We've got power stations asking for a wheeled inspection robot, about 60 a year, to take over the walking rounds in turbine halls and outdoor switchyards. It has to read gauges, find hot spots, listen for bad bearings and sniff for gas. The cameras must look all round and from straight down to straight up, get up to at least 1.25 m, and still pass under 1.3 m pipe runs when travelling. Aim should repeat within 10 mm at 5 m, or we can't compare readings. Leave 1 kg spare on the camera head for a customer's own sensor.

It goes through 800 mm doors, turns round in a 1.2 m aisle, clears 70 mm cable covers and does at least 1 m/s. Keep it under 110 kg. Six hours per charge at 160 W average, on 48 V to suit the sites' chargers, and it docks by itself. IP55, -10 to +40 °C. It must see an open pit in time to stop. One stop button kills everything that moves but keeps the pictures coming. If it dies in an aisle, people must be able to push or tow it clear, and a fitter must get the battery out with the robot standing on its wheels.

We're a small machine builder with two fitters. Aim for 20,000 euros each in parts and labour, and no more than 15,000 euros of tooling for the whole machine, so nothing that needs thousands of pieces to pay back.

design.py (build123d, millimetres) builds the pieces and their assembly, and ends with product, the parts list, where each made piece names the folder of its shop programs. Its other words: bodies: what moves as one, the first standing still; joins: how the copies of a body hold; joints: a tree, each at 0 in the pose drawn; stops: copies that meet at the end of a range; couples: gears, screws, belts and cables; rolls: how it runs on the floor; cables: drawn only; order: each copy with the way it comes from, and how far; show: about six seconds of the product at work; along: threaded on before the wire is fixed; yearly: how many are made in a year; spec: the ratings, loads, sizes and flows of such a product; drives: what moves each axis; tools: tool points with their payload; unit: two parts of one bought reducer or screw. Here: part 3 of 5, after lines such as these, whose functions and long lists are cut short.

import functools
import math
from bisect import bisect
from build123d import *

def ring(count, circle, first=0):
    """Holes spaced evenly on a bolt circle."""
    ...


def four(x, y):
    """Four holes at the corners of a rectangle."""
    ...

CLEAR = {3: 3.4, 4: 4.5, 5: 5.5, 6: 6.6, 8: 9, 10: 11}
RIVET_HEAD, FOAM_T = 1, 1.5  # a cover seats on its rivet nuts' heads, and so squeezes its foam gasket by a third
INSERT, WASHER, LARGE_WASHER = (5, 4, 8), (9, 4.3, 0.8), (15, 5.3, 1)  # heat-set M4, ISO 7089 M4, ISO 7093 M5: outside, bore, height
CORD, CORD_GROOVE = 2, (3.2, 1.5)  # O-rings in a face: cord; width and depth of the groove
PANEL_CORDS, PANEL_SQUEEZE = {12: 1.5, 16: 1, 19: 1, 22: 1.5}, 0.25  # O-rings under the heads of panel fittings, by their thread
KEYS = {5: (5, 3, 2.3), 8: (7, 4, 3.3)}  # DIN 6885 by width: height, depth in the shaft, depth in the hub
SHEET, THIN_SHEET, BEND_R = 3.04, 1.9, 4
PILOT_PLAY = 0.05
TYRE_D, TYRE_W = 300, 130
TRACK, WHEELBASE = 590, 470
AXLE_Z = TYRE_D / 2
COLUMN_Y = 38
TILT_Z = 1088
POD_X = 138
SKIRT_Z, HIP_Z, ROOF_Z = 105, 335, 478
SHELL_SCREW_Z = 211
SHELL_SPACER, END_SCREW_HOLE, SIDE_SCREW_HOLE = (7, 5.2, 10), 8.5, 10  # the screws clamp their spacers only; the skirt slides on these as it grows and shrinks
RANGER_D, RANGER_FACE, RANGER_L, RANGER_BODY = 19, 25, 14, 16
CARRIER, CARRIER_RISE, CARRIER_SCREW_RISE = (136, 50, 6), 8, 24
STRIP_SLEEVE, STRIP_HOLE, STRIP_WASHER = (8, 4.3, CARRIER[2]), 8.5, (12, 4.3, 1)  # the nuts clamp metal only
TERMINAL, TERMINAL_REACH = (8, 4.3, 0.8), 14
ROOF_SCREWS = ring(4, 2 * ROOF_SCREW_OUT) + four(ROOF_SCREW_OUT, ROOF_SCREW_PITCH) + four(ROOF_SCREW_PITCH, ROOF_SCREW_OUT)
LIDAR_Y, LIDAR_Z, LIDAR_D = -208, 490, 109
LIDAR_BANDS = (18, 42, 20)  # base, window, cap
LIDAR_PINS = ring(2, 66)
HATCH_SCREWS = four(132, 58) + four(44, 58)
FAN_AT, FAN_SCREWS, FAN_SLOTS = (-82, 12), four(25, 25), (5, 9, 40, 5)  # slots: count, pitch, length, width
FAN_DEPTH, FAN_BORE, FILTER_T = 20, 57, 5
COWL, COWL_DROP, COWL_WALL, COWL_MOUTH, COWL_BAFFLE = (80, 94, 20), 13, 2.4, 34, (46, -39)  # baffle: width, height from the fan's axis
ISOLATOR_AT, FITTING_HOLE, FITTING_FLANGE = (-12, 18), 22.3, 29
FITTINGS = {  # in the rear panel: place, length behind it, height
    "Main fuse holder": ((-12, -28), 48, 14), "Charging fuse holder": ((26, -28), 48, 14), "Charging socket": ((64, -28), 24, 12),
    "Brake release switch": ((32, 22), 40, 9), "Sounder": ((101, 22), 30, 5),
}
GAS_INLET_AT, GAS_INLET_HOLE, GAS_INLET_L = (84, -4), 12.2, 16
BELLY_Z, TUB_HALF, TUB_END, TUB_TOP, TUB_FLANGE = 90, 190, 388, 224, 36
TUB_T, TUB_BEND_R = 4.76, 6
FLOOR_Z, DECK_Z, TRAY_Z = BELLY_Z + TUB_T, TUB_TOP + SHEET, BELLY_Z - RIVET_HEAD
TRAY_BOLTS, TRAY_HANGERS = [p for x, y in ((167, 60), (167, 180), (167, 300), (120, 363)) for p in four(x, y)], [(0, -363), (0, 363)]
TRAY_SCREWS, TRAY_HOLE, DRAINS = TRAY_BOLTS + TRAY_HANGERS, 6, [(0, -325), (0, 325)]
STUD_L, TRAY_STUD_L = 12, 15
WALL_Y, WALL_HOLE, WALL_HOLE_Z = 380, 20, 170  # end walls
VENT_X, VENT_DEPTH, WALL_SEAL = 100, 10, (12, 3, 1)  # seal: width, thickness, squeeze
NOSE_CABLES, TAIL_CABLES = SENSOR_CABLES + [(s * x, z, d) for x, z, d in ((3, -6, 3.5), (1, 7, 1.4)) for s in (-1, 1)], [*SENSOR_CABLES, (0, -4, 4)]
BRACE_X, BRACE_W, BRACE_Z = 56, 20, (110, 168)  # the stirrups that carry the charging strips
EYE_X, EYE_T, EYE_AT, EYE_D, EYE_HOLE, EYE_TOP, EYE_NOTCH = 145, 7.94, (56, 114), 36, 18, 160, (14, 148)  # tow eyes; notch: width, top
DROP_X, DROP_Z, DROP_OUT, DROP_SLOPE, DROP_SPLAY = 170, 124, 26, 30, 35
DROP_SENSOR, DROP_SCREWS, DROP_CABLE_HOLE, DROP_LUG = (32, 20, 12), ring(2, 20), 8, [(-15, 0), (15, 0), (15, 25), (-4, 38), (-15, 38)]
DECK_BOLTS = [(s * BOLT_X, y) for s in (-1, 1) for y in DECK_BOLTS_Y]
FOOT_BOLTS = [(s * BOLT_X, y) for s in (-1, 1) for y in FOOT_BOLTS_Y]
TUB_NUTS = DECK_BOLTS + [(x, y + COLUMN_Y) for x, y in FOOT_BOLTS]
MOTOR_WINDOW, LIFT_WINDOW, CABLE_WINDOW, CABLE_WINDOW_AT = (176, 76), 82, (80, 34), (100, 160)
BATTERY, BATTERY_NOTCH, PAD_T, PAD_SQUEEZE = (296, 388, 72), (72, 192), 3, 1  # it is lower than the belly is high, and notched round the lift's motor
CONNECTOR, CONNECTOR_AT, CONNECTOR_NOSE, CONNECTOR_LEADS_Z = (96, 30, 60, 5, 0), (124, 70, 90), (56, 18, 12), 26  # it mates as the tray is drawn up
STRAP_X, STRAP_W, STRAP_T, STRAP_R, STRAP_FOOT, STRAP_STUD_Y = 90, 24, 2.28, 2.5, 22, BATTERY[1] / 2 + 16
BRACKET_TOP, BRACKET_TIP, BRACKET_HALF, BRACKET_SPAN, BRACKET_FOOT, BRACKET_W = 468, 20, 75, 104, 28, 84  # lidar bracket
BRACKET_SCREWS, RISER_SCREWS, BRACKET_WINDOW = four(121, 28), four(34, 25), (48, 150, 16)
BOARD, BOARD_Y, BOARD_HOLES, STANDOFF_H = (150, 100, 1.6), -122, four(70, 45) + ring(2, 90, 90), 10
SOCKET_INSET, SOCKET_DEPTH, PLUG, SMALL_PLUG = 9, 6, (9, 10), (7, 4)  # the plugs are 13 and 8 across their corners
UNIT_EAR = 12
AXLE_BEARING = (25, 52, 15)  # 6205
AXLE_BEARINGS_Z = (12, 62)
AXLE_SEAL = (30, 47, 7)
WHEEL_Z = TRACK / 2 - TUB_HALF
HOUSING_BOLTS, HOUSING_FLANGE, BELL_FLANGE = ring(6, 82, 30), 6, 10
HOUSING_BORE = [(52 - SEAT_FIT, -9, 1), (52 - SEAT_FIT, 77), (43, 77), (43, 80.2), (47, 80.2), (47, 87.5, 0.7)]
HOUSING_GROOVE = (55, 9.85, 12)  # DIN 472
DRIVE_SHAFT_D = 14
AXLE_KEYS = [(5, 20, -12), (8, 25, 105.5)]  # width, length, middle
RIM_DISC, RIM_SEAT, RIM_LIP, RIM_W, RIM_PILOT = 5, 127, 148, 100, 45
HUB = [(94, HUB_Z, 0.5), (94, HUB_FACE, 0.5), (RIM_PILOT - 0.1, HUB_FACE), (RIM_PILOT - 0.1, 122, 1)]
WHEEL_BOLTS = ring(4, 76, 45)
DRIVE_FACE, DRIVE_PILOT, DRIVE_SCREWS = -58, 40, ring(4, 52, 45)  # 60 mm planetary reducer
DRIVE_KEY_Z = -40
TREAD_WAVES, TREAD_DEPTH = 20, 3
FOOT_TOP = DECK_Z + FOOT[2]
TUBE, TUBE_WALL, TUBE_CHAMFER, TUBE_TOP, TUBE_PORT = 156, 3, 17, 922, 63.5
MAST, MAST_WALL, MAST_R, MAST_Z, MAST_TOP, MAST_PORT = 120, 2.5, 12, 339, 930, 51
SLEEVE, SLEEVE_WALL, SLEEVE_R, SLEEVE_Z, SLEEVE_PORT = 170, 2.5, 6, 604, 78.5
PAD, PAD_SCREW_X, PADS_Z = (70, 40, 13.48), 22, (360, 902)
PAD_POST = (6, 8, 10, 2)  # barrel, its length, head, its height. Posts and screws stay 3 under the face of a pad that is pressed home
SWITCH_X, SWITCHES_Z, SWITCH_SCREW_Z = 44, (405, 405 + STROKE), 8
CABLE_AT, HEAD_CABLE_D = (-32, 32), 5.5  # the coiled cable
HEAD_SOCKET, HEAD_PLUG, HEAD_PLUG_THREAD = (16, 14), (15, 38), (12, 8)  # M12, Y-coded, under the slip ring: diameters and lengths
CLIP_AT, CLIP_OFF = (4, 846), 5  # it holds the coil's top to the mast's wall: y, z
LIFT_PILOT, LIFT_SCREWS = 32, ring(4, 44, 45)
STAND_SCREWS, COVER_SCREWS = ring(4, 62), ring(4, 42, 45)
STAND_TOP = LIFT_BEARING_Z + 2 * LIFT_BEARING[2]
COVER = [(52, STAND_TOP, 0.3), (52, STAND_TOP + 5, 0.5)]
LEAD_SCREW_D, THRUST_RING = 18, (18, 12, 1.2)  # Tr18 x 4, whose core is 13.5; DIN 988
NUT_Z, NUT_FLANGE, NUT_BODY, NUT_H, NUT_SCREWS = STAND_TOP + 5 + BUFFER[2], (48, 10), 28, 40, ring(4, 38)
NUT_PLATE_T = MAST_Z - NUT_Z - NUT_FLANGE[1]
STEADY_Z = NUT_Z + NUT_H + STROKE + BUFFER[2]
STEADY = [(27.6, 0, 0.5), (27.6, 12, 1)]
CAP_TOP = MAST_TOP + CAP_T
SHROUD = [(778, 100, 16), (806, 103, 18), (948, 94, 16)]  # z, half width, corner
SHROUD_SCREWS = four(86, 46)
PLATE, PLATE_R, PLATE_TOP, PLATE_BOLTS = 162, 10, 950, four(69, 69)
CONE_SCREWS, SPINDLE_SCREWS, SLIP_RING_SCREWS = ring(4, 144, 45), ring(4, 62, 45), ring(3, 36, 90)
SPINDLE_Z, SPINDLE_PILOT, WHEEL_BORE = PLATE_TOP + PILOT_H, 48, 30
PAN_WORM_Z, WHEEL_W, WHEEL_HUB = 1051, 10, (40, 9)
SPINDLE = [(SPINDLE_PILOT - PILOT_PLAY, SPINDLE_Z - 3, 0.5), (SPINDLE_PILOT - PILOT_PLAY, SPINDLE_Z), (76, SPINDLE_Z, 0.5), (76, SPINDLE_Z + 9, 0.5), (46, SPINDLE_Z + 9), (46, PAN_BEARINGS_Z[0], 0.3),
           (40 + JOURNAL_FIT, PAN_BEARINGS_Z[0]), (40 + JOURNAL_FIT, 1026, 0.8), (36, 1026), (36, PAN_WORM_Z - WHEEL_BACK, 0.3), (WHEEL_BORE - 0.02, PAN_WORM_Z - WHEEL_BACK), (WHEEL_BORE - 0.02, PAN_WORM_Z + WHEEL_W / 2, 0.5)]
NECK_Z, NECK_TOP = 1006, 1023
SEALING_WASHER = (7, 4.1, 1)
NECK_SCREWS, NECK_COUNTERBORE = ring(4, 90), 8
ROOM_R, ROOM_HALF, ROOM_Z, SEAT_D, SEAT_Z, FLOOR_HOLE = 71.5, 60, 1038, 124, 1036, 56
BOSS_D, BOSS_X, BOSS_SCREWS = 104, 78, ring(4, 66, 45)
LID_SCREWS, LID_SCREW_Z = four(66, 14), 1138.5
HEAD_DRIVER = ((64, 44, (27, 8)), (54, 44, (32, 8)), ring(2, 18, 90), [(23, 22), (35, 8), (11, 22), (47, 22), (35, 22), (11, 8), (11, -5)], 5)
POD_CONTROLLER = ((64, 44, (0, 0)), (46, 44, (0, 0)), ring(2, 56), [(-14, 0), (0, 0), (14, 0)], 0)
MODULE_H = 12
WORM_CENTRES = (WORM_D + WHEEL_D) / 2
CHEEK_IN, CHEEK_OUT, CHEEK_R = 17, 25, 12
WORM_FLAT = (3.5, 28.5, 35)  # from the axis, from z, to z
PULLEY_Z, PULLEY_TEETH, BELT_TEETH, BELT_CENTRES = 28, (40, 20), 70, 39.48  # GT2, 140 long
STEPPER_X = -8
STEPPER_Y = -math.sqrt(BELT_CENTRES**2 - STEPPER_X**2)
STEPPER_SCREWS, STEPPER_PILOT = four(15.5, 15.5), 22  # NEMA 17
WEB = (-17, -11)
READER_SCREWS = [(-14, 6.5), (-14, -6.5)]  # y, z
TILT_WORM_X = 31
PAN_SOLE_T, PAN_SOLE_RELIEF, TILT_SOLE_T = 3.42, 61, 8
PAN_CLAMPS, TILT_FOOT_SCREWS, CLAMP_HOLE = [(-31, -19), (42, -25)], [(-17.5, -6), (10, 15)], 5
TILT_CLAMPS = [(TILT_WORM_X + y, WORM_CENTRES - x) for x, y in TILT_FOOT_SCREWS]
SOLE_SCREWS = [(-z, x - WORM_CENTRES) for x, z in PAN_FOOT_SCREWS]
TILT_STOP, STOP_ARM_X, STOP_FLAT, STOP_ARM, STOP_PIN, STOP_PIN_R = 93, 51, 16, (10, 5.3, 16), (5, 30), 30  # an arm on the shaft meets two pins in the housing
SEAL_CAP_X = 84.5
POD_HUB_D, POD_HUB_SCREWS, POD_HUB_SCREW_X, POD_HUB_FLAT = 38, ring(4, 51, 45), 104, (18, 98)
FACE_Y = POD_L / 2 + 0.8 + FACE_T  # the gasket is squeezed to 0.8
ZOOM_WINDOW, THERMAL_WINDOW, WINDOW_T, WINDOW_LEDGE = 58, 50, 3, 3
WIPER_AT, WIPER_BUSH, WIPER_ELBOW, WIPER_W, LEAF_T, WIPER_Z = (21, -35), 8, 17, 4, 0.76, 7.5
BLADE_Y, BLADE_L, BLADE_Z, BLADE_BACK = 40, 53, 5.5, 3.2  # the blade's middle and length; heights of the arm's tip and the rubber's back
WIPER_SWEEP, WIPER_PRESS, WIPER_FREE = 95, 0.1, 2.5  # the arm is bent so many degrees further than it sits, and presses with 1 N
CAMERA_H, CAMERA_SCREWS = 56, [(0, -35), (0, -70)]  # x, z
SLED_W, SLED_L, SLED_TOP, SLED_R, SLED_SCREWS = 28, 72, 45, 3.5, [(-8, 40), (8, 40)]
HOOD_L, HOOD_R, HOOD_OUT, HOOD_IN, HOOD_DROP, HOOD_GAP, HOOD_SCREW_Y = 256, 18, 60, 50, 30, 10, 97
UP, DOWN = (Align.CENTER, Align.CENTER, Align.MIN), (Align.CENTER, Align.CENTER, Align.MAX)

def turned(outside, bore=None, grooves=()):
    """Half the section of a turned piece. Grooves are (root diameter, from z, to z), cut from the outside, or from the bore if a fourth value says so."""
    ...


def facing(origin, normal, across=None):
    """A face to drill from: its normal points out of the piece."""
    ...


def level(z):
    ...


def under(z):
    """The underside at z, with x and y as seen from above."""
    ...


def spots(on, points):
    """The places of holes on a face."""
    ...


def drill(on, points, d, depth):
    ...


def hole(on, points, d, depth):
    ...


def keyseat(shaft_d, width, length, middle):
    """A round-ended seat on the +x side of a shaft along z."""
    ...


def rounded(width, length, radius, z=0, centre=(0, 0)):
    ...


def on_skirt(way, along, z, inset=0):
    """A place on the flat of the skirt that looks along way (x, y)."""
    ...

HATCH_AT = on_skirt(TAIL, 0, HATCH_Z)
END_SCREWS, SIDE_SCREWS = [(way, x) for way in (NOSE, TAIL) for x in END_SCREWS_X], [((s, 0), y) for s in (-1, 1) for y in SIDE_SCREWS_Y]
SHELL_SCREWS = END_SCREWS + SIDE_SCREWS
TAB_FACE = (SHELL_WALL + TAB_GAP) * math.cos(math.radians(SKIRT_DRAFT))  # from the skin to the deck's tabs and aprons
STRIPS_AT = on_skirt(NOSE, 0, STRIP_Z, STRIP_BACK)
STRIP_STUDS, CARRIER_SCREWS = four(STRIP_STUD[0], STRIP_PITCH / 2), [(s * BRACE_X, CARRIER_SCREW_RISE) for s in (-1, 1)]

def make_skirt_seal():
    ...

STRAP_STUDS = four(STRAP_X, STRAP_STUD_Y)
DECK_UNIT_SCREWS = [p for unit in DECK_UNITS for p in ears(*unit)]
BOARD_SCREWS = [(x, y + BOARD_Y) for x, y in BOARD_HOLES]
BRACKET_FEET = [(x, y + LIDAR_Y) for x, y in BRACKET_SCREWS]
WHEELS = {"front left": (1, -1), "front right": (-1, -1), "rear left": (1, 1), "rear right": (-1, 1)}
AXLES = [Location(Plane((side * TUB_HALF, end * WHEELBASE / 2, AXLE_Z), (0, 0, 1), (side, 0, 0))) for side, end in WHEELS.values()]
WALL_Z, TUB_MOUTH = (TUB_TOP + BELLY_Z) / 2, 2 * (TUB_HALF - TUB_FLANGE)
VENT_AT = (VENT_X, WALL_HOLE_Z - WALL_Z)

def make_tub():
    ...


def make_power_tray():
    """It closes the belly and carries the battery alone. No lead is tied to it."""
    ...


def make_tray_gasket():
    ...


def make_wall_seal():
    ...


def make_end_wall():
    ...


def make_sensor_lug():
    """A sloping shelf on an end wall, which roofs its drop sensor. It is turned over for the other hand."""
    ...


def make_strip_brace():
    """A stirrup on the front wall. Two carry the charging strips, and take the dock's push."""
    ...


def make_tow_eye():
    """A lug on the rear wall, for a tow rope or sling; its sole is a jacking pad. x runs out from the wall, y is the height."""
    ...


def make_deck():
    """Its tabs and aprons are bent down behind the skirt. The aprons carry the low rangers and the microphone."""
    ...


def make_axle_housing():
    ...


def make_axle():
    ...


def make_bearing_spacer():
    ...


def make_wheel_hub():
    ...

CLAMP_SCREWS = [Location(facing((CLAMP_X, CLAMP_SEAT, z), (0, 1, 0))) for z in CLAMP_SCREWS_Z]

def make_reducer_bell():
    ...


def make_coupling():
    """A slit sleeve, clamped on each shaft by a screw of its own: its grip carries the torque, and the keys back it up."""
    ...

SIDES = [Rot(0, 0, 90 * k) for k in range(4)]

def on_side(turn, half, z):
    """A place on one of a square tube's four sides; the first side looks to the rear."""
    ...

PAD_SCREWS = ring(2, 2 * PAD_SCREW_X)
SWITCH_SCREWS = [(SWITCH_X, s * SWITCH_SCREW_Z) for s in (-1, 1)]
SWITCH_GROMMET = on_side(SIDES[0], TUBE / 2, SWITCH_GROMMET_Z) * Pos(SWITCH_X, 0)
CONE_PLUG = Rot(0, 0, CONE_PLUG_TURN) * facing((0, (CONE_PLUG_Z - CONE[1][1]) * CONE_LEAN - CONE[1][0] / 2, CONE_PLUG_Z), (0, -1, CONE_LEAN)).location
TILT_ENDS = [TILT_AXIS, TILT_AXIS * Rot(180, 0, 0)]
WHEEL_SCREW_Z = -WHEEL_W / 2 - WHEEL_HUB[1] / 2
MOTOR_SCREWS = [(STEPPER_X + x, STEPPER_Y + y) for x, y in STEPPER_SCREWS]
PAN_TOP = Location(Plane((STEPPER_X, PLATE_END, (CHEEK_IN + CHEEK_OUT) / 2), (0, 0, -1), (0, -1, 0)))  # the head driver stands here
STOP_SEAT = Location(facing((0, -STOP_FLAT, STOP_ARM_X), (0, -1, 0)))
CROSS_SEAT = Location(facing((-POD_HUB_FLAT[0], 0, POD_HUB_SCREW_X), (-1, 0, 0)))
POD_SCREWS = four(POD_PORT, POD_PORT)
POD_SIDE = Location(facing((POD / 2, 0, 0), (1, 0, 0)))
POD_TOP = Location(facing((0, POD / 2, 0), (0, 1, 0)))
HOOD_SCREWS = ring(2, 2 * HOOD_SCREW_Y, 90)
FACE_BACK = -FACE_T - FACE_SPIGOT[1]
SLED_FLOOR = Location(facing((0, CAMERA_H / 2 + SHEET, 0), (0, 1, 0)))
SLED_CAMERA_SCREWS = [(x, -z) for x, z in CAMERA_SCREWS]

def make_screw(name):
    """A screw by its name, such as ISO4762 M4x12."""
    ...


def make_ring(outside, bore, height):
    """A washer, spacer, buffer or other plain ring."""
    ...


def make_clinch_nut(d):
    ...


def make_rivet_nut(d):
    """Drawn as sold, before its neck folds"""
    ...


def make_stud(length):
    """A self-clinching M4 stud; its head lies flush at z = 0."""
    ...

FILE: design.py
def make_locknut(d, outside, height):
    """A slotted bearing nut, DIN 981; its narrow face is on z = 0."""
    with BuildPart() as nut:
        revolve(turned([(outside, -height), (outside, -2), (outside - 6, 0)], [(d, -height), (d, 0)]), Axis.Z)
        with PolarLocations(outside / 2, 4):
            Box(4, 4, 3 * height, mode=Mode.SUBTRACT)
    return nut.part


def make_key(width, length):
    """A parallel key, DIN 6885 A, along x."""
    with BuildPart() as key:
        with BuildSketch():
            SlotOverall(length, width)
        extrude(amount=KEYS[width][0])
        chamfer(key.faces().filter_by(Axis.Z).edges(), 0.3)
    return key.part


def make_shaft_circlip(groove, thickness, width, lug, lug_w, eye, gap):
    """DIN 471, as it sits in its groove."""
    inner, across = groove / 2, (gap + lug_w) / 2
    with BuildPart() as clip:
        with BuildSketch() as flat:
            with Locations((0, 0.2 * width)):
                Circle(inner + 0.8 * width)
            with Locations((-across, -0.6 * inner), (across, -0.6 * inner)):
                Rectangle(lug_w, inner + lug, align=(Align.CENTER, Align.MAX))
            Circle(inner + lug, mode=Mode.INTERSECT)
            Circle(inner, mode=Mode.SUBTRACT)
            Rectangle(gap, inner + 2 * lug, align=(Align.CENTER, Align.MAX), mode=Mode.SUBTRACT)
            fillet(flat.vertices(), 0.15 * width)
            with Locations((0, -math.sqrt((inner + lug - eye) ** 2 - across**2))), GridLocations(2 * across, 0, 2, 1):
                Circle(eye / 2, mode=Mode.SUBTRACT)
        extrude(amount=thickness)
    return clip.part

def make_bore_circlip(groove, thickness, width, lug, eye, gap):
    """DIN 472, as it sits in its groove."""
    outer, reach, across = groove / 2, groove / 2 - lug + eye, gap / 2 + eye
    turn = math.asin(across / reach)
    with BuildPart() as clip:
        with BuildSketch() as flat:
            Circle(outer + width)
            with Locations((0, -0.2 * width)):
                Circle(outer - 0.8 * width, mode=Mode.SUBTRACT)
            with Locations(Rot(0, 0, math.degrees(turn)) * Pos(-gap / 4, -outer)):
                Rectangle(2 * eye + gap / 2, 2 * lug)
            mirror(about=Plane.YZ)
            Circle(outer, mode=Mode.INTERSECT)
            Rectangle(gap, groove, align=(Align.CENTER, Align.MAX), mode=Mode.SUBTRACT)
            fillet(flat.vertices(), 0.2 * width)
            with Locations((0, -reach * math.cos(turn))), GridLocations(2 * across, 0, 2, 1):
                Circle(eye / 2, mode=Mode.SUBTRACT)
        extrude(amount=thickness)
    return clip.part


# ======== Bought parts: bearings, seals and drives
def make_inner_ring(bore, outside, width):
    return make_ring(bore + 0.32 * (outside - bore), bore, width)


def make_outer_ring(bore, outside, width, flange=None):
    inside = bore + 0.32 * (outside - bore) + 0.2
    rim = [(outside, width - flange[1]), (flange[0], width - flange[1]), (flange[0], width)] if flange else [(outside, width, 0.3)]
    with BuildPart() as outer:
        revolve(turned([(outside, 0, 0.3), *rim], [(inside, 0), (inside, width)]), Axis.Z)
    return outer.part


def make_shaft_seal(shaft, outside, width, dust_lip=False):
    """A rotary lip seal; its closed face is on z = 0 and its open side lies above."""
    room = (outside - shaft) / 2
    case = [(0.93, 0), (1, 0.1), (1, 0.9), (0.93, 1), (0.76, 1), (0.72, 0.95), (0.72, 0.28)]
    lip = [(0.3, 0.28), (0.25, 0.42), (0.3, 0.56), (0.3, 0.76), (0.36, 0.8), (0.36, 0.88), (0.3, 0.95), (0.23, 0.95), (0, 0.72), (0.205, 0.28)]
    lip += [(0, 0.05), (0, 0)] if dust_lip else [(0.22, 0)]
    with BuildPart() as seal:
        with BuildSketch(Plane.XZ):
            with BuildLine():
                Polyline(*[(shaft / 2 + a * room, b * width) for a, b in case], *[(shaft / 2 + a * width, b * width) for a, b in lip], close=True)
            make_face()
            with Locations((shaft / 2 + 0.34 * width, 0.66 * width)):
                Circle(0.07 * width)  # garter spring
        revolve(axis=Axis.Z)
    return seal.part


def make_grommet(holes, oversize=1.2):
    with BuildPart() as grommet:
        with Locations((0, 0, 1), (0, 0, -4)):
            Cylinder(WALL_HOLE / 2 + 1.2, 2)
        fillet(grommet.edges(), 0.5)
        drill(level(0), [(0, 0)], WALL_HOLE + oversize, 3)
        for x, y, d in holes:
            hole(level(2), [(x, y)], d, 7)
    return grommet.part


def make_edge_trim(length, width, corner):
    """A grommet strip, laid round a window of the deck; z = 0 is the deck's top."""
    wall, lip = 1.5, 1.2
    with BuildPart() as trim:
        extrude(rounded(length, width, corner, -SHEET), amount=SHEET)
        for z in (0, -SHEET - wall):
            extrude(rounded(length + 2 * lip, width + 2 * lip, corner + lip, z), amount=wall)
        extrude(rounded(length - 2 * wall, width - 2 * wall, corner - wall, -SHEET - wall), amount=SHEET + 2 * wall, mode=Mode.SUBTRACT)
    return trim.part


def make_cable_bush(bore, length, flange, height):
    """It is split, and grips its cable in the standpipe or the tilt shaft."""
    plug = bore + 0.6
    with BuildPart() as bush:
        revolve(turned([(plug, -length, 1), (plug, 0), (flange, 0), (flange, height, 1.5)], [(HEAD_CABLE_D, -length), (HEAD_CABLE_D, height, 1)]), Axis.Z)
    return bush.part


def make_pad_post():
    barrel, length, head, height = PAD_POST
    with BuildPart() as post:
        revolve(turned([(barrel, 0), (barrel, length), (head, length), (head, length + height, 0.5)], [(4, 0), (4, length + height)]), Axis.Z)
        with Locations((0, 0, length + height)):
            Box(head, 1.2, 1, align=DOWN, mode=Mode.SUBTRACT)
    return post.part


TERMINAL_END = Location(facing((TERMINAL_REACH, 0, 2.5), (1, 0, 0)))


def make_ring_terminal():
    outside, bore, thick = TERMINAL
    with BuildPart() as terminal:
        Cylinder(outside / 2, thick, align=UP)
        Box(TERMINAL_REACH - 3, 4, thick, align=(Align.MIN, Align.CENTER, Align.MIN))
        drill(TERMINAL_END, [(0, 0)], 4.6, 7)
        hole(level(thick), [(0, 0)], bore, thick)
    return terminal.part


def make_cable_clip():
    """On an adhesive base; the cable runs along x."""
    with BuildPart() as clip:
        Box(19, 19, 1.5, align=UP)
        Box(8, 9, CLIP_OFF + 4.5, align=UP)
        hole(facing((4, 0, CLIP_OFF), (1, 0, 0)), [(0, 0)], HEAD_CABLE_D, 8)
    return clip.part


def make_o_ring(bore, cord=CORD):
    with BuildPart() as seal:
        Torus((bore + cord) / 2, cord / 2)
    return seal.part


def make_wheel_reducer():
    """Its face is on z = 0, and its input stands along x."""
    with BuildPart() as reducer:
        revolve(turned([(59, -50), (59, 0, 1), (DRIVE_PILOT - 0.02, 0), (DRIVE_PILOT - 0.02, 3, 0.5)]), Axis.Z)
        with BuildSketch(Plane.XZ):  # the bevel stage
            Polygon((-30, -50), (-30, -96), (-16, -110), (62, -110), (62, -50), align=None)
        extrude(amount=30, both=True)
        hole(level(3), [(0, 0)], 17.1, 33)
        hole(level(0), DRIVE_SCREWS, 5, 10)
    return reducer.part


SERVO_PLUGS = [Location(facing((198, y, -80), (1, 0, 0))) for y in (-13, 13)]  # motor and brake, encoder


def make_wheel_servo():
    with BuildPart() as servo:
        with BuildSketch(Plane((62, 0, -80), (0, 1, 0), (1, 0, 0))):
            Rectangle(60, 60)
        extrude(amount=100)  # motor and brake
        chamfer(servo.edges().filter_by(Axis.X), 7)
        drill(facing((186, 0, -80), (1, 0, 0)), [(0, 0)], 54, 24)  # encoder
        for plug in SERVO_PLUGS:
            drill(plug, [(0, 0)], 16, 12)
    return servo.part


def make_wheel_output():
    with BuildPart() as shaft:
        revolve(turned([(17, -29.9), (17, 4), (DRIVE_SHAFT_D - 0.02, 4), (DRIVE_SHAFT_D - 0.02, 31, 0.6)]), Axis.Z)
        keyseat(DRIVE_SHAFT_D, *AXLE_KEYS[0][:2], DRIVE_KEY_Z - DRIVE_FACE)
    return shaft.part


LIFT_PLUGS = [Location(facing((0, 38, z), (0, 1, 0))) for z in (-70, -96)]  # motor and brake, encoder


def make_lift_drive():
    with BuildPart() as drive:
        revolve(turned([(44, -124, 2), (44, -108), (57, -108, 1), (57, -42), (54, -42), (54, 0, 1), (LIFT_PILOT - 0.02, 0), (LIFT_PILOT - 0.02, 3, 0.5)]), Axis.Z)
        for plug in LIFT_PLUGS:
            drill(plug, [(0, 0)], 14, 12)
        hole(level(3), [(0, 0)], 12.1, 28)
        hole(level(0), LIFT_SCREWS, 4, 10)
    return drive.part


def make_lift_output():
    with BuildPart() as shaft:
        revolve(turned([(12, -24.9), (12, 4), (10, 4), (10, 27, 0.5)]), Axis.Z)
    return shaft.part


def make_jaw_coupling():
    with BuildPart() as coupling:
        revolve(turned([(25, 0, 0.5), (25, 32, 0.5)], [(10, 0, 0.3), (10, 32, 0.3)], [(22, 14, 18)]), Axis.Z)
    return coupling.part


def make_lead_screw():
    shoulder = STAND_TOP + THRUST_RING[2]
    with BuildPart() as screw:
        revolve(turned([(10, 258, 0.5), (10, 275), (12, 275, 0.6), (12, shoulder), (LEAD_SCREW_D, shoulder), (LEAD_SCREW_D, STEADY_Z, 1), (10, STEADY_Z), (10, STEADY_Z + 11.8, 0.5)]), Axis.Z)
        hole(level(STEADY_Z + 11.8), [(0, 0)], 5, 14)
    return screw.part


def make_lead_nut():
    wide, high = NUT_FLANGE
    with BuildPart() as nut:
        revolve(turned([(wide, 0, 0.5), (wide, high, 0.5), (NUT_BODY - PILOT_PLAY, high), (NUT_BODY - PILOT_PLAY, NUT_H, 0.5)], [(LEAD_SCREW_D + 0.1, z, 1) for z in (0, NUT_H)]), Axis.Z)
        hole(level(high), NUT_SCREWS, CLEAR[4], high)
    return nut.part


def make_limit_switch():
    with BuildPart() as switch:
        extrude(rounded(12, 24, 2), amount=-10)
        hole(level(0), ring(2, 2 * SWITCH_SCREW_Z, 90), 3, 6)
    return switch.part


def make_stepper():
    with BuildPart() as stepper:
        Box(42.3, 42.3, 34, align=DOWN)
        chamfer(stepper.edges().filter_by(Axis.Z), 4.5)
        Cylinder(STEPPER_PILOT / 2, 2, align=UP)
        hole(level(2), [(0, 0)], 5.1, 30)
        hole(level(0), STEPPER_SCREWS, 3, 4.5)
    return stepper.part


def make_stepper_shaft():
    with BuildPart() as shaft:
        revolve(turned([(5, -27.9), (5, 24, 0.3)]), Axis.Z)
        with Locations((2, 0, 24)):
            Box(2, 5, 15, align=(Align.MIN, Align.CENTER, Align.MAX), mode=Mode.SUBTRACT)
    return shaft.part


PULLEYS = {40: (8, 18, 28, 4), 20: (5, 16, 16, 3)}  # GT2 by teeth: bore, hub, flange, set screw
PULLEY_HUB, PULLEY_L, BELT_Z = 7, 16, 11.5


def make_pulley(teeth):
    bore, hub, flange, screw = PULLEYS[teeth]
    outside = 2 * teeth / math.pi - 0.5
    with BuildPart() as pulley:
        with BuildSketch(level(PULLEY_HUB)):
            Circle(outside / 2)
            with PolarLocations(outside / 2, teeth):
                Rectangle(1.5, 1.25, mode=Mode.SUBTRACT)
        extrude(amount=PULLEY_L - PULLEY_HUB)
        for top, d, thick in ((PULLEY_HUB, hub, PULLEY_HUB), (PULLEY_HUB + 1, flange, 1), (PULLEY_L, flange, 1)):
            drill(level(top), [(0, 0)], d, thick)
        hole(level(PULLEY_L), [(0, 0)], bore, PULLEY_L)
        hole(facing((hub / 2, 0, PULLEY_HUB / 2), (1, 0, 0)), [(0, 0)], screw, hub / 2)
    return pulley.part


def make_belt():
    """GT2, 6 wide, from the worm's pulley at the origin to the stepper's on x. Its teeth are left off"""
    big, small = (teeth / math.pi - 0.25 for teeth in PULLEY_TEETH)
    slant = math.asin((big - small) / BELT_CENTRES)
    with BuildPart() as belt:
        with BuildSketch():
            for grow, mode in ((0.9, Mode.ADD), (0, Mode.SUBTRACT)):
                near = ((big + grow) * math.sin(slant), (big + grow) * math.cos(slant))
                far = (BELT_CENTRES + (small + grow) * math.sin(slant), (small + grow) * math.cos(slant))
                with BuildLine():
                    Line(near, far)
                    ThreePointArc(far, (BELT_CENTRES + small + grow, 0), (far[0], -far[1]))
                    Line((far[0], -far[1]), (near[0], -near[1]))
                    ThreePointArc((near[0], -near[1]), (-big - grow, 0), near)
                make_face(mode=mode)
        extrude(amount=3, both=True)
    return belt.part


def make_encoder_reader():
    with BuildPart() as reader:
        with Locations((CHEEK_R, WEB[0], 0)):
            Box(4, 8, 20, align=(Align.MIN, Align.MIN, Align.CENTER))
        hole(Plane.YZ.offset(CHEEK_R + 4), READER_SCREWS, 3.2, 4)
    return reader.part


def make_slip_ring():
    with BuildPart() as capsule:
        revolve(turned([(44, -2.5), (44, 0), (22, 0), (22, 28, 1), (8, 28), (8, 36)]), Axis.Z)
        hole(level(0), SLIP_RING_SCREWS, CLEAR[3], 2.5)
        drill(level(-2.5), [(0, 0)], *HEAD_SOCKET)
        hole(under(-2.5 - HEAD_SOCKET[1]), [(0, 0)], HEAD_PLUG_THREAD[0], HEAD_PLUG_THREAD[1] + 2)
    return capsule.part


def make_head_plug():
    (d, length), (nose, reach) = HEAD_PLUG, HEAD_PLUG_THREAD
    with BuildPart() as plug:
        revolve(turned([(8, -length), (d - 2, 10 - length), (d - 2, -10), (d, -10, 0.5), (d, 0, 0.5), (nose, 0), (nose, reach, 0.6)]), Axis.Z)
    return plug.part


def make_wiper_motor():
    with BuildPart() as motor:
        revolve(turned([(12, -50, 1), (12, FACE_BACK), (WIPER_BUSH, FACE_BACK), (WIPER_BUSH, 3.5)]), Axis.Z)
        hole(level(3.5), [(0, 0)], 6.1, 20)
    return motor.part


def make_wiper_shaft():
    top = WIPER_Z + LEAF_T - 0.1
    with BuildPart() as shaft:
        revolve(turned([(6, -16.4), (6, WIPER_Z), (5, WIPER_Z), (5, top)]), Axis.Z)
        with Locations((2, 0, WIPER_Z)):
            Box(2, 5, 2, align=(Align.MIN, Align.CENTER, Align.MIN), mode=Mode.SUBTRACT)
        hole(level(top), [(0, 0)], 3, 8)
    return shaft.part


def make_wiper_blade():
    with BuildPart() as blade:
        with BuildSketch(Plane.XZ):
            Polygon((-1.5, BLADE_BACK), (-1.5, 2), (-0.3, -WIPER_PRESS), (0.3, -WIPER_PRESS), (1.5, 2), (1.5, BLADE_BACK), align=None)
        extrude(amount=BLADE_L / 2, both=True)
    return blade.part


def make_blade_spine():
    """The blade's steel back, and the clip at its middle in which it rocks."""
    with BuildPart() as spine:
        extrude(rounded(3, BLADE_L, 0.5, BLADE_BACK), amount=1.2)
        drill(facing((1.5, 0, BLADE_Z - 0.9), (1, 0, 0)), [(0, 0)], 1.5, 3)
        extrude(rounded(WIPER_W + 1.2, 6, 0.5, BLADE_Z - 0.6), amount=LEAF_T + 1.2)
        with Locations((0, 0, BLADE_Z)):
            Box(WIPER_W, 6, LEAF_T, align=UP, mode=Mode.SUBTRACT)
    return spine.part


# ======== Bought parts: wheels
def tyre_section(inset):
    """The carcass, from bead to bead round its crown."""
    bead, lip = (RIM_SEAT / 2, RIM_W / 2 - inset), (RIM_LIP / 2, RIM_W / 2 - inset)
    wall, shoulder, crown = (106, TYRE_W / 2 - inset), (TYRE_D / 2 - 9 - inset, 40 - inset / 3), (TYRE_D / 2 - inset, 0)
    with BuildSketch() as half:
        with BuildLine():
            Polyline((bead[0], 0), bead, lip)
            ThreePointArc(lip, (88, 61 - inset), wall)
            ThreePointArc(wall, (127 - inset * 0.6, 57.5 - inset * 0.8), shoulder)
            mirror(about=Plane.XZ)
            ThreePointArc(shoulder, crown, (shoulder[0], -shoulder[1]))
        make_face()
    return Plane.XZ * half.sketch


def tread_groove(points, width):
    """A groove as seen looking down on the crown, round and across the tyre."""
    with BuildSketch() as groove:
        with BuildLine():
            Spline(*[(along + width / 2, across) for along, across in points])
            Spline(*[(along - width / 2, across) for along, across in points])
            for along, across in (points[0], points[-1]):
                Line((along - width / 2, across), (along + width / 2, across))
        make_face()
    return Plane.YZ.offset(108) * groove.sketch


def make_tyre():
    wave = [(22, -60), (17, -44), (6, -24), (-7, -2), (-10, 12), (-3, 28), (8, 40)]
    sipe = [(0, 42), (5, 52), (12, 66)]
    with BuildPart() as grooves:  # one pitch of the pattern
        for turn, hand in ((0, 1), (360 / TREAD_WAVES, -1)):
            extrude(Rot(0, 0, turn) * tread_groove([(a, hand * b) for a, b in wave], 3.5), amount=50, dir=Vector(1, 0, 0).rotate(Axis.Z, turn))
            for step in (0.3, 0.65):
                for side in (1, -1):
                    angle = turn + 360 / TREAD_WAVES * (step + (0.42 if side != hand else 0.05))
                    if side == hand or step < 0.5:
                        extrude(Rot(0, 0, angle) * tread_groove([(a, side * b) for a, b in sipe], 3), amount=50, dir=Vector(1, 0, 0).rotate(Axis.Z, angle))
    with BuildPart() as tread:
        revolve(tyre_section(0), Axis.Z)
        with PolarLocations(0, TREAD_WAVES // 2):
            add(grooves.part, mode=Mode.SUBTRACT)
    with BuildPart() as tyre:
        add(tread.part)
        revolve(tyre_section(TREAD_DEPTH), Axis.Z)
        revolve(tyre_section(9), Axis.Z, mode=Mode.SUBTRACT)
    return tyre.part


def make_rim():
    seat, lip, half = RIM_SEAT / 2, RIM_LIP / 2, RIM_W / 2
    outline = [(RIM_PILOT / 2, RIM_DISC / 2), (52, RIM_DISC / 2), (seat - 5, 10), (seat - 2.5, half + 2.5), (lip, half + 4), (lip, half), (seat, half)]
    with BuildPart() as rim:
        with BuildSketch(Plane.XZ):
            with BuildLine():
                Polyline(*outline, *[(r, -z) for r, z in outline[::-1]], close=True)
            make_face()
        revolve(axis=Axis.Z)
        hole(level(RIM_DISC / 2), WHEEL_BOLTS, CLEAR[8], RIM_DISC)
        drill(facing((44, 0, 42), (-1, 0, 1)), [(0, 0)], 7, 23)  # valve
    return rim.part


# ======== Bought parts: sensors and electrics
def socket_x(size, k):
    """Where a unit's k-th socket lies along it."""
    return (k - (size[3] - 1) / 2) * (size[0] - 2 * UNIT_EAR - 2) / size[3]


def keyed_sockets(face, points, plug=PLUG):
    with BuildSketch() as mouths:
        with Locations(*points):
            Trapezoid(*plug, 85)
    extrude(face * mouths.sketch, amount=-SOCKET_DEPTH, mode=Mode.SUBTRACT)


def make_unit(size):
    """A cased unit on a base plate with two ears; keyed sockets lie along one edge of its top."""
    length, width, height, sockets, fins = size
    body = length - 2 * UNIT_EAR
    with BuildPart() as unit:
        extrude(rounded(length, width, 3), amount=2)
        extrude(rounded(body, width, 2), amount=height)
        hole(level(2), ring(2, length - UNIT_EAR), CLEAR[4], 2)
        if fins:
            with Locations((0, -2 * SOCKET_INSET, height)), GridLocations(body / (fins + 1), 0, fins, 1):
                Box(body / (fins + 1) / 2, width, 7, align=DOWN, mode=Mode.SUBTRACT)
        if sockets:
            keyed_sockets(level(height), [(socket_x(size, k), width / 2 - SOCKET_INSET) for k in range(sockets)])
    return unit.part


def make_battery():
    length, width, depth = CONNECTOR_NOSE
    with BuildPart() as battery:
        Box(*BATTERY, align=UP)
        with Locations((0, BATTERY[1] / 2)):
            Box(*BATTERY_NOTCH, BATTERY[2], align=(Align.CENTER, Align.MAX, Align.MIN), mode=Mode.SUBTRACT)
        fillet(battery.edges().filter_by(Axis.Z), 6)
        extrude(rounded(width + 0.4, length + 0.4, 4, BATTERY[2], CONNECTOR_AT[:2]), amount=-depth, mode=Mode.SUBTRACT)
        chamfer(battery.faces().sort_by(Axis.Z)[-1].inner_wires()[0].edges(), 2)
    return battery.part


CONNECTOR_SIDE = Plane.XZ.offset(CONNECTOR[1] / 2)
CONNECTOR_LEADS = [(socket_x(CONNECTOR, k), CONNECTOR_LEADS_Z) for k in range(CONNECTOR[3])]


def make_battery_connector():
    length, width, depth = CONNECTOR_NOSE
    with BuildPart() as connector:
        add(make_unit((*CONNECTOR[:3], 0, 0)))
        extrude(rounded(length, width, 4, CONNECTOR[2]), amount=depth)
        chamfer(connector.faces().sort_by(Axis.Z)[-1].edges(), 2)
        keyed_sockets(CONNECTOR_SIDE, CONNECTOR_LEADS)
    return connector.part


def make_module(base, case, holes, sockets, large):
    with BuildPart() as module:
        for (width, length, middle), height in ((base, 2), (case, MODULE_H)):
            extrude(rounded(width, length, 3, centre=middle), amount=height)
        hole(level(2), holes, CLEAR[3], 2)
        for k, at in enumerate(sockets):
            keyed_sockets(level(MODULE_H), [at], PLUG if k < large else SMALL_PLUG)
    return module.part


def make_drop_sensor():
    """It hangs from z = 0 and looks along y."""
    width, length, height = DROP_SENSOR
    with BuildPart() as sensor:
        extrude(rounded(width, length, 2), amount=-height)
        hole(facing((0, length / 2, -height / 2), (0, 1, 0)), ring(2, 8), 6, 0.5)
        hole(level(0), DROP_SCREWS, 3, 7)
    return sensor.part


def make_camera(width, length, lens):
    front = FACE_BACK - 12
    with BuildPart() as camera:
        extrude(rounded(width, CAMERA_H, 3, front), amount=-length)
        drill(level(-WINDOW_T - 2), [(0, 0)], lens, -front - WINDOW_T - 2)
        hole(level(-WINDOW_T - 2), [(0, 0)], lens - 6, 2)
        hole(SLED_FLOOR * Pos(0, 0, -SHEET), SLED_CAMERA_SCREWS, 3, 6)
    return camera.part


def make_lidar_base():
    with BuildPart() as base:
        revolve(turned([(LIDAR_D, 0, 1.5), (LIDAR_D, LIDAR_BANDS[0], 0.5)]), Axis.Z)
        hole(under(0), [(0, 0)], 6, 12)
        hole(under(0), LIDAR_PINS, 4.1, 6)
    return base.part


def make_lidar_cap():
    with BuildPart() as cap:
        Cylinder(LIDAR_D / 2, LIDAR_BANDS[2], align=UP)
        fillet(cap.edges().sort_by(Axis.Z)[-1], 4)
    return cap.part


def ring_seat(d):
    """The recess for an O-ring under the head of a panel fitting."""
    cord = PANEL_CORDS[d]
    with BuildSketch() as section:
        with Locations((d / 2, 0)):
            Rectangle(1.2 * cord, (1 - PANEL_SQUEEZE) * cord, align=(Align.MIN, Align.MIN))
    revolve(Plane.XZ * section.sketch, Axis.Z, mode=Mode.SUBTRACT)


def make_panel_ring(d):
    return Pos(0, 0, (1 - PANEL_SQUEEZE) * PANEL_CORDS[d] / 2) * make_o_ring(d, PANEL_CORDS[d])


def make_probe(d, length, flange, height):
    """A microphone, socket or button: a barrel under a flange."""
    with BuildPart() as probe:
        revolve(turned([(d, -length, 0.6), (d, 0), (flange, 0), (flange, height, 0.4 * height)]), Axis.Z)
        hole(level(height), [(0, 0)], 0.66 * flange, 0.4)
        if d in PANEL_CORDS:
            ring_seat(d)
    return probe.part


def make_gas_inlet():
    with BuildPart() as inlet:
        add(make_probe(12, GAS_INLET_L, 18, 10))
        hole(level(10), [(0, 0)], 2.5, 10 + GAS_INLET_L)
    return inlet.part


def make_ranger_sleeve():
    """It is squeezed in its hole, and its barb springs out behind the wall."""
    grip = RANGER_D + 0.6
    with BuildPart() as sleeve:
        revolve(turned([(RANGER_D - 0.6, -10), (RANGER_D + 1.8, -5.6), (grip, -5.2), (grip, 0), (RANGER_FACE, 0), (RANGER_FACE, 2, 0.8)], [(RANGER_BODY, -10), (RANGER_BODY, 2)]), Axis.Z)
    return sleeve.part


def make_stop_head():
    with BuildPart() as head:
        revolve(turned([(22, 0), (22, 11), (38, 15), (40, 18), (38, 24), (26, 27.5), (10, 28)]), Axis.Z)
    return head.part


def make_contact_block(d, width, depth):
    """The fixing ring and the contacts behind a panel switch."""
    with BuildPart() as block:
        Cylinder(d / 2 + 4, 8, align=DOWN)
        extrude(rounded(width, width, 3, -8), amount=8 - depth)
        hole(level(0), [(0, 0)], d, 14)
    return block.part


def make_isolator_knob():
    with BuildPart() as knob:
        revolve(turned([(22, -14, 0.6), (22, 0), (44, 0), (44, 8, 2)]), Axis.Z)
        extrude(rounded(10, 42, 4, 8), amount=14)
        ring_seat(22)
    return knob.part


def make_aerial_foot():
    with BuildPart() as foot:
        revolve(turned([(12, -12, 0.6), (12, 0), (20, 0), (20, 4), (14, 8), (14, 22), (24, 24), (24, 34), (13, 38), (13, 60, 2)]), Axis.Z)
        ring_seat(12)
    return foot.part


def make_filter_mat():
    with BuildPart() as mat:
        drill(level(0), [(0, 0)], FAN_BORE, FILTER_T)
    return mat.part


def make_filter_frame(depth):
    """The filter mat lies on four struts in its mouth."""
    with BuildPart() as frame:
        extrude(rounded(60, 60, 4), amount=-depth)
        hole(level(0), [(0, 0)], FAN_BORE, depth)
        hole(level(0), FAN_SCREWS, 4, depth)
        with Locations((0, 0, -FILTER_T)), PolarLocations(0, 2, angular_range=180):
            Box(FAN_BORE + 1, 3, 2, align=DOWN)
    return frame.part


def make_fan():
    with BuildPart() as fan:
        add(make_filter_frame(FAN_DEPTH))
        drill(level(-FILTER_T), [(0, 0)], 26, 14)
        with Locations((0, 0, -FILTER_T - 8)), PolarLocations(19, 7):
            Box(15, 11, 1, rotation=(35, 0, 0))
    return fan.part


# ======== Places
COLUMN = Pos(0, COLUMN_Y, 0)
FLIP = Rot(180, 0, 0)
CENTRE = [(0, 0)]
WORMS = [COLUMN * Location(Plane((0, -WORM_CENTRES, PAN_WORM_Z), (0, 1, 0), (-1, 0, 0))), COLUMN * Location(Plane((TILT_WORM_X, WORM_CENTRES, TILT_Z), (0, -1, 0), (0, 0, 1)))]
WORM_WHEELS = [at * Location(Plane((WORM_CENTRES, 0, 0), (1, 0, 0), (0, -1, 0))) for at in WORMS]
STEPPERS = [at * Pos(STEPPER_X, STEPPER_Y, CHEEK_IN) for at in WORMS]
WORM_ENDS = [at * turn for at in WORMS for turn in (Location(), FLIP)]
SHAFT_ENDS = [COLUMN * end for end in TILT_ENDS]
PODS = [Location(Plane((side * POD_X, COLUMN_Y, TILT_Z), (1, 0, 0), (0, -1, 0))) for side in (-1, 1)]  # zoom camera, thermal camera
POD_BODIES = [PODS[0], PODS[1] * Rot(0, 180, 0)]
FRONTS = [pod * Pos(0, 0, FACE_Y) for pod in PODS]
BACKS = [pod * Rot(0, 180, 0) * Pos(0, 0, FACE_Y) for pod in PODS]
WIPER = FRONTS[0] * Pos(*WIPER_AT)
BLADE = WIPER * Pos(WIPER_ELBOW, BLADE_Y)
HEAD_DRIVER_AT = WORMS[0] * PAN_TOP * Pos(0, 0, STANDOFF_H)
POD_CONTROLLERS = [back * Pos(0, 0, FACE_BACK) * FLIP for back in BACKS]
PANEL = HATCH_AT * Pos(0, 0, RIVET_HEAD)
PANEL_FACE = PANEL * Pos(0, 0, SHEET)
FITTING_AT = {name: PANEL_FACE * Pos(*at) for name, (at, _, _) in FITTINGS.items()}
PADS = [*[COLUMN * on_side(turn, MAST / 2, PADS_Z[0]) for turn in SIDES], *[COLUMN * on_side(turn, TUBE / 2 - TUBE_WALL, PADS_Z[1]) * FLIP for turn in SIDES]]
FIXED_PADS, SPRUNG_PADS = PADS[0:2] + PADS[4:6], PADS[2:4] + PADS[6:8]
WALLS = [Location(Plane((0, end * WALL_Y, WALL_Z), (-end, 0, 0), (0, end, 0))) for end in (-1, 1)]
WALL_HOLES = [wall * Pos(0, VENT_AT[1], SHEET) for wall in WALLS]
SHELVES = [(side * end, Pos(side * DROP_X, end * (WALL_Y + SHEET), DROP_Z) * Rot(0, 0, 90 - 90 * end) * Rot(-DROP_SLOPE, 0, 0)) for end in (-1, 1) for side in (-1, 1)]  # hand, root
LUGS = [root * Pos(0, 0, SHEET / 2) * Rot(0, 90 - 90 * hand, 0) for hand, root in SHELVES]
DROPS = [root * Pos(0, DROP_OUT) * Rot(0, 0, -hand * DROP_SPLAY) for hand, root in SHELVES]
VENTS = [PANEL * Pos(*FAN_AT), *[wall * Pos(*VENT_AT) for wall in WALLS]]  # the air comes in at the first, and leaves by the others, under the skirt
CORD_Z = -CORD_GROOVE[1] / 2
TYRES = [Location(Plane((side * TRACK / 2, end * WHEELBASE / 2, AXLE_Z), (0, 0, 1), (1, 0, 0))) for side, end in WHEELS.values()]
LIDAR = Pos(0, LIDAR_Y, LIDAR_Z)
BATTERY_AT = Pos(0, 0, TRAY_Z + PAD_T - PAD_SQUEEZE)
TAB_BACK = TAB_FACE + SHEET
SHELL_SPACERS = [on_skirt(*at, SHELL_SCREW_Z, TAB_FACE) for at in SHELL_SCREWS]
END_SPACERS, SIDE_SPACERS = SHELL_SPACERS[: len(END_SCREWS)], SHELL_SPACERS[len(END_SCREWS) :]
HEAD_PLUG_Z = SPINDLE[0][1] - 2.5 - HEAD_SOCKET[1]
STRIP_WASHERS = [STRIPS_AT * at for at in spots(under(-STRIP_SLEEVE[2]), STRIP_STUDS)]
TERMINALS = [STRIP_WASHERS[k] * Pos(0, 0, STRIP_WASHER[2]) * Rot(0, 0, turn) for k, turn in ((0, 180), (2, 0))]


def at_z(frames, z):
    return [frame * Pos(0, 0, z) for frame in frames]


def each(frames, on, points):
    """The holes of one pattern in each of several frames."""
    return [frame * place for frame in frames for place in spots(on, points)]


def standing(places, z):
    return [Pos(x, y, z) * Rot(0, 0, angle) for x, y, angle in places]


def hanging(*places):
    """Units under the deck."""
    return [at * FLIP for at in standing(places, TUB_TOP)]


def radial(frames, angle, radius, z):
    """Set screws: their tops lie at a radius."""
    return [frame * Rot(0, 0, angle) * Pos(radius, 0, z) * Rot(0, 90, 0) for frame in frames]


def seated(frames, shaft_d, width, *middles):
    """Keys in their seats."""
    return [frame * Pos(shaft_d / 2 - KEYS[width][1], 0, z) * Rot(0, 90, 0) for frame in frames for z in middles]


# Every screw: its standard and its places
SCREWS = {
    "Housing screw, thread lock": ("ISO7380 M6x20", each(AXLES, level(HOUSING_FLANGE), HOUSING_BOLTS)),
    "Reducer screw, thread lock": ("ISO4762 M5x12", each(AXLES, level(DRIVE_FACE + 6), DRIVE_SCREWS)),
    "Coupling screw, thread lock": ("ISO4762 M6x16", [axle * seat for axle in AXLES for seat in CLAMP_SCREWS]),
    "Axle screw, thread lock": ("ISO4762 M10x25", at_z(AXLES, HUB[-1][1] + 4)),
    "Wheel screw, thread lock": ("ISO7380 M8x16", each(AXLES, level(WHEEL_Z + RIM_DISC / 2), WHEEL_BOLTS)),
    "Tray screw, nylon patch": ("DIN6921 M5x20", spots(under(TRAY_Z - SHEET), TRAY_BOLTS)),
    "Tray hanger screw, nylon patch": ("ISO4017 M5x50", spots(under(TRAY_Z - SHEET - LARGE_WASHER[2]), TRAY_HANGERS)),
    "Drop sensor screw, nylon patch": ("ISO7380 M3x8", each(DROPS, level(SHEET), DROP_SCREWS)),
    "Deck screw": ("ISO4762 M6x12", spots(level(DECK_Z), DECK_BOLTS)),
    "Unit screw, nylon patch": ("ISO7380 M4x8", spots(level(DECK_Z + 2), DECK_UNIT_SCREWS)),
    "Board screw, thread lock": ("ISO7380 M3x6", spots(level(DECK_Z + STANDOFF_H + BOARD[2]), BOARD_SCREWS)),
    "Bracket screw, thread lock": ("ISO7380 M5x10", spots(level(DECK_Z + SHEET), BRACKET_FEET)),
    "Riser screw, thread lock": ("ISO7380 M4x10", each([Pos(0, LIDAR_Y)], under(BRACKET_TOP - SHEET), RISER_SCREWS)),
    "Lidar screw": ("ISO4762 M6x20", each([Pos(0, LIDAR_Y)], under(BRACKET_TOP + 12), CENTRE)),
    "Foot screw": ("ISO4762 M6x25", each([COLUMN], level(FOOT_TOP), FOOT_BOLTS)),
    "Lift drive screw": ("ISO4762 M4x16", each([COLUMN], level(FOOT_TOP - 4.5), LIFT_SCREWS)),
    "Stand screw": ("ISO4762 M5x20", each([COLUMN], level(FOOT_TOP + 8), STAND_SCREWS)),
    "Cover screw": ("ISO4762 M4x12", each([COLUMN], level(COVER[1][1]), COVER_SCREWS)),
    "Nut screw, thread lock": ("ISO4762 M4x20", each([COLUMN], under(NUT_Z), NUT_SCREWS)),
    "Steady screw, thread lock": ("ISO4762 M5x12", [COLUMN * Pos(0, 0, STEADY_Z + STEADY[1][1] + 1)]),
    "Nut plate screw, thread lock": ("ISO4762 M5x20", each([COLUMN], under(MAST_Z - NUT_PLATE_T), four(MAST_PORT, MAST_PORT))),
    "Lower pad screw": ("ISO7380 M4x14", each(PADS[:4], under(-MAST_WALL), PAD_SCREWS)),
    "Upper pad screw": ("ISO10642 M4x14", each(PADS[4:], under(-TUBE_WALL), PAD_SCREWS)),
    "Switch screw": ("ISO10642 M3x8", each([COLUMN * on_side(SIDES[0], TUBE / 2, z) for z in SWITCHES_Z], level(0), SWITCH_SCREWS)),
    "Tube screw": ("ISO4762 M6x20", each([COLUMN], under(DECK_Z + 6.5), four(TUBE_PORT, TUBE_PORT))),
    "Mast screw": ("ISO4762 M5x20", each([COLUMN], level(CAP_TOP - 5.5), four(MAST_PORT, MAST_PORT))),
    "Sleeve screw": ("ISO4762 M4x16", each([COLUMN], level(CAP_TOP - 4.5), four(SLEEVE_PORT, SLEEVE_PORT))),
    "Shroud screw, nylon patch": ("ISO7380 M4x16", each([COLUMN], level(SHROUD[2][0]), SHROUD_SCREWS)),
    "Shell screw, nylon patch": ("ISO7380-2 M5x16", at_z(END_SPACERS, SHELL_SPACER[2])),
    "Flank screw, nylon patch": ("ISO4017 M5x16", at_z(SIDE_SPACERS, SHELL_SPACER[2] + LARGE_WASHER[2])),  # a spanner reaches them with the wheels on
    "Roof screw, nylon patch": ("ISO7380 M4x10", each([COLUMN], level(ROOF_Z + WASHER[2]), ROOF_SCREWS)),
    "Carrier screw, nylon patch": ("ISO7380 M4x14", each([STRIPS_AT], level(WASHER[2]), CARRIER_SCREWS)),
    "Panel screw, nylon patch": ("ISO7380 M4x16", each([PANEL_FACE], level(0), HATCH_SCREWS)),
    "Filter screw, nylon patch": ("ISO7380 M4x12", each(VENTS[1:], level(SHEET), FAN_SCREWS)),
    "Cowl screw, nylon patch": ("ISO7380 M4x30", each(VENTS[:1], level(SHEET + COWL[2]), FAN_SCREWS)),
    "Head screw": ("ISO7380 M6x20", each([COLUMN], level(PLATE_TOP), PLATE_BOLTS)),
    "Cone screw, thread lock": ("ISO10642 M4x16", each([COLUMN], under(CAP_TOP), CONE_SCREWS)),
    "Cone plug screw, nylon patch": ("ISO7380 M4x8", [COLUMN * CONE_PLUG]),
    "Spindle screw, thread lock": ("ISO10642 M5x20", each([COLUMN], under(CAP_TOP), SPINDLE_SCREWS)),

    "Slip ring screw": ("ISO7380 M3x8", each([COLUMN * Rot(0, 0, 90)], under(SPINDLE[0][1] - 2.5), SLIP_RING_SCREWS)),
    "Neck screw, thread lock": ("ISO4762 M4x20", each([COLUMN], under(NECK_Z + NECK_COUNTERBORE - SEALING_WASHER[2]), NECK_SCREWS)),
    "Sole screw, thread lock": ("ISO10642 M4x10", each([COLUMN], under(SEAT_Z), SOLE_SCREWS)),
    "Pan bracket screw, nylon patch": ("ISO4762 M4x12", each([COLUMN], level(SEAT_Z + PAN_SOLE_T + WASHER[2]), PAN_CLAMPS)),
    "Tilt bracket screw, nylon patch": ("ISO4762 M4x16", each([COLUMN], level(SEAT_Z + TILT_SOLE_T + WASHER[2]), TILT_CLAMPS)),
    "Worm wheel screw, thread lock": ("ISO4026 M4x5", radial(WORM_WHEELS, 90, WHEEL_BORE / 2 + 4.99, WHEEL_SCREW_Z)),
    "Stepper screw, thread lock": ("ISO7380 M3x12", each(WORMS, level(CHEEK_OUT), MOTOR_SCREWS)),
    "Worm pulley screw, thread lock": ("ISO4026 M4x5", radial(WORMS, 0, WORM_FLAT[0] + 5, PULLEY_Z + PULLEY_HUB / 2)),
    "Stepper pulley screw, thread lock": ("ISO4026 M3x5", radial(STEPPERS, 0, 2 + 5, PULLEY_Z - CHEEK_IN + PULLEY_HUB / 2)),
    "Reader screw": ("ISO7380 M3x10", each(WORMS, Plane.YZ.offset(CHEEK_R + 4), READER_SCREWS)),
    "Seal cap screw": ("ISO10642 M4x12", each(SHAFT_ENDS, level(SEAL_CAP_X), BOSS_SCREWS)),
    "Lid screw": ("ISO7380 M4x12", each([COLUMN], level(LID_SCREW_Z), LID_SCREWS)),
    "Head driver screw, thread lock": ("ISO7380 M3x6", each([HEAD_DRIVER_AT], level(2), HEAD_DRIVER[2])),
    "Pod controller screw, thread lock": ("ISO7380 M3x6", each(POD_CONTROLLERS, level(2), POD_CONTROLLER[2])),
    "Tilt stop screw, thread lock": ("ISO4762 M5x25", [SHAFT_ENDS[0] * STOP_SEAT * Pos(0, 0, STOP_ARM[2])]),
    "Pod hub screw, thread lock": ("ISO10642 M4x10", each(POD_BODIES, POD_SIDE, POD_HUB_SCREWS)),
    "Pod cross screw, thread lock": ("ISO4762 M5x12", [end * CROSS_SEAT for end in SHAFT_ENDS[::-1]]),
    "Pod screw": ("ISO10642 M4x16", each(FRONTS + BACKS, level(0), POD_SCREWS)),
    "Sled screw, thread lock": ("ISO7380 M3x8", each(FRONTS, under(FACE_BACK - SHEET), SLED_SCREWS)),
    "Camera screw, thread lock": ("ISO7380 M3x8", each(FRONTS, SLED_FLOOR, SLED_CAMERA_SCREWS)),
    "Hood screw, thread lock": ("ISO7380 M4x16", each(POD_BODIES, POD_TOP * Pos(0, 0, HOOD_GAP + THIN_SHEET), HOOD_SCREWS)),
    "Wiper screw, thread lock": ("ISO7380 M3x6", [WIPER * Pos(0, 0, WIPER_Z + LEAF_T + 0.5)]),
}


def placed(piece, places):
    return [place * piece for place in places]


def screws(name):
    standard, places = SCREWS[name]
    return placed(make_screw(standard), places)


def panel_fitting(name):
    _, length, height = FITTINGS[name]
    return FITTING_AT[name] * make_probe(22, length, FITTING_FLANGE, height)


if __name__ == "__main__":
    assembly = Compound(children=[
        Location() * make_tub(),  # Tub-1
        *placed(make_end_wall(), WALLS),  # End wall
        *placed(make_strip_brace(), [Pos(s * BRACE_X, 0) for s in (-1, 1)]),  # Strip brace
        *placed(make_clinch_nut(4), each([STRIPS_AT], under(-CARRIER[2] - SHEET), CARRIER_SCREWS)),  # Brace nut
        *placed(make_tow_eye(), [Location(Plane((s * EYE_X, WALL_Y + SHEET, 0), (0, 1, 0), (1, 0, 0))) for s in (-1, 1)]),  # Tow eye
        *placed(make_sensor_lug(), LUGS),  # Sensor lug
        *placed(make_drop_sensor(), DROPS),  # Drop sensor
        WALL_HOLES[0] * make_grommet(NOSE_CABLES),  # Sealing grommet-1
        COLUMN * SWITCH_GROMMET * make_grommet([(0, 0, 3)]),  # Column grommet-1
        WALL_HOLES[1] * make_grommet(TAIL_CABLES),  # Tail grommet-1
        *placed(make_filter_frame(VENT_DEPTH), VENTS[1:]),  # Outlet filter frame
        *placed(make_rivet_nut(5), spots(under(BELLY_Z), TRAY_SCREWS)),  # Belly nut
        *placed(make_clinch_nut(6), spots(under(TUB_TOP - TUB_T), TUB_NUTS)),  # Tub nut
        Location() * make_deck(),  # Deck-1
        Pos(0, 0, DECK_Z) * make_skirt_seal(),  # Skirt seal-1
        *placed(make_wall_seal(), [Pos(0, end * (WALL_Y + SHEET / 2), TUB_TOP - WALL_SEAL[1]) for end in (-1, 1)]),  # Wall seal
        *placed(make_edge_trim(*MOTOR_WINDOW, 8), spots(level(DECK_Z), ring(2, WHEELBASE, 90))),  # Motor window trim
        *placed(make_edge_trim(*CABLE_WINDOW, CABLE_WINDOW[1] / 2 - 0.01), spots(level(DECK_Z), four(*CABLE_WINDOW_AT)[:2])),  # Cable window trim
        *placed(make_clinch_nut(4), spots(under(TUB_TOP), DECK_UNIT_SCREWS)),  # Unit nut
        *placed(make_clinch_nut(5), spots(under(TUB_TOP), BRACKET_FEET)),  # Bracket nut
        *placed(make_clinch_nut(5), [on_skirt(way, along, SHELL_SCREW_Z, TAB_BACK) * FLIP for way, along in SHELL_SCREWS]),  # Tab nut
        *placed(make_axle_housing(), AXLES),  # Axle housing
        *placed(make_outer_ring(*AXLE_BEARING), each(AXLES, level(0), [(0, 0, z) for z in AXLE_BEARINGS_Z])),  # Axle bearing outer ring
        *placed(make_inner_ring(*AXLE_BEARING), each(AXLES, level(0), [(0, 0, z) for z in AXLE_BEARINGS_Z])),  # Axle bearing inner ring
        *placed(make_bearing_spacer(), at_z(AXLES, AXLE_BEARINGS_Z[0] + AXLE_BEARING[2])),  # Bearing spacer
        *placed(make_bore_circlip(HOUSING_GROOVE[0], 2, 4.7, 6.7, 2.5, 7.6), at_z(AXLES, HOUSING_GROOVE[2] - 2)),  # Housing circlip
        *placed(make_shaft_seal(*AXLE_SEAL), each(AXLES, under(HOUSING_BORE[4][1] + AXLE_SEAL[2]), CENTRE)),  # Axle seal
        *placed(make_axle(), AXLES),  # Axle
        *placed(make_locknut(25, 38, 7), at_z(AXLES, AXLE_BEARINGS_Z[0])),  # Axle locknut
        *placed(make_key(*AXLE_KEYS[0][:2]), seated(AXLES, DRIVE_SHAFT_D, 5, AXLE_KEYS[0][2], DRIVE_KEY_Z)),  # Coupling key
        *placed(make_key(*AXLE_KEYS[1][:2]), seated(AXLES, 25, 8, AXLE_KEYS[1][2])),  # Hub key
        *placed(make_wheel_hub(), AXLES),  # Wheel hub
        *placed(make_ring(28, 10.5, 4), at_z(AXLES, HUB[-1][1])),  # Axle washer
        *placed(make_rim(), at_z(AXLES, WHEEL_Z)),  # Rim
        *placed(make_tyre(), TYRES),  # Tyre
        *placed(make_coupling(), AXLES),  # Coupling
        *placed(make_reducer_bell(), AXLES),  # Reducer bell
        *placed(make_wheel_reducer(), at_z(AXLES, DRIVE_FACE)),  # Wheel reducer
        *placed(make_wheel_servo(), at_z(AXLES, DRIVE_FACE)),  # Wheel servo motor
        *placed(make_wheel_output(), at_z(AXLES, DRIVE_FACE)),  # Wheel reducer shaft
        Pos(0, 0, TRAY_Z - SHEET) * make_power_tray(),  # Power tray-1
        Pos(0, 0, TRAY_Z) * make_tray_gasket(),  # Tray gasket-1
        *placed(make_ring(*LARGE_WASHER), spots(under(TRAY_Z - SHEET), TRAY_HANGERS)),  # Hanger washer
        *placed(make_grommet([(0, 0, 5)]), spots(level(TRAY_Z), DRAINS)),  # Drain grommet
        *placed(make_stud(TRAY_STUD_L), spots(level(TRAY_Z - SHEET), STRAP_STUDS)),  # Tray stud
        *placed(make_ring(*WASHER), spots(level(TRAY_Z + STRAP_T), STRAP_STUDS)),  # Strap washer
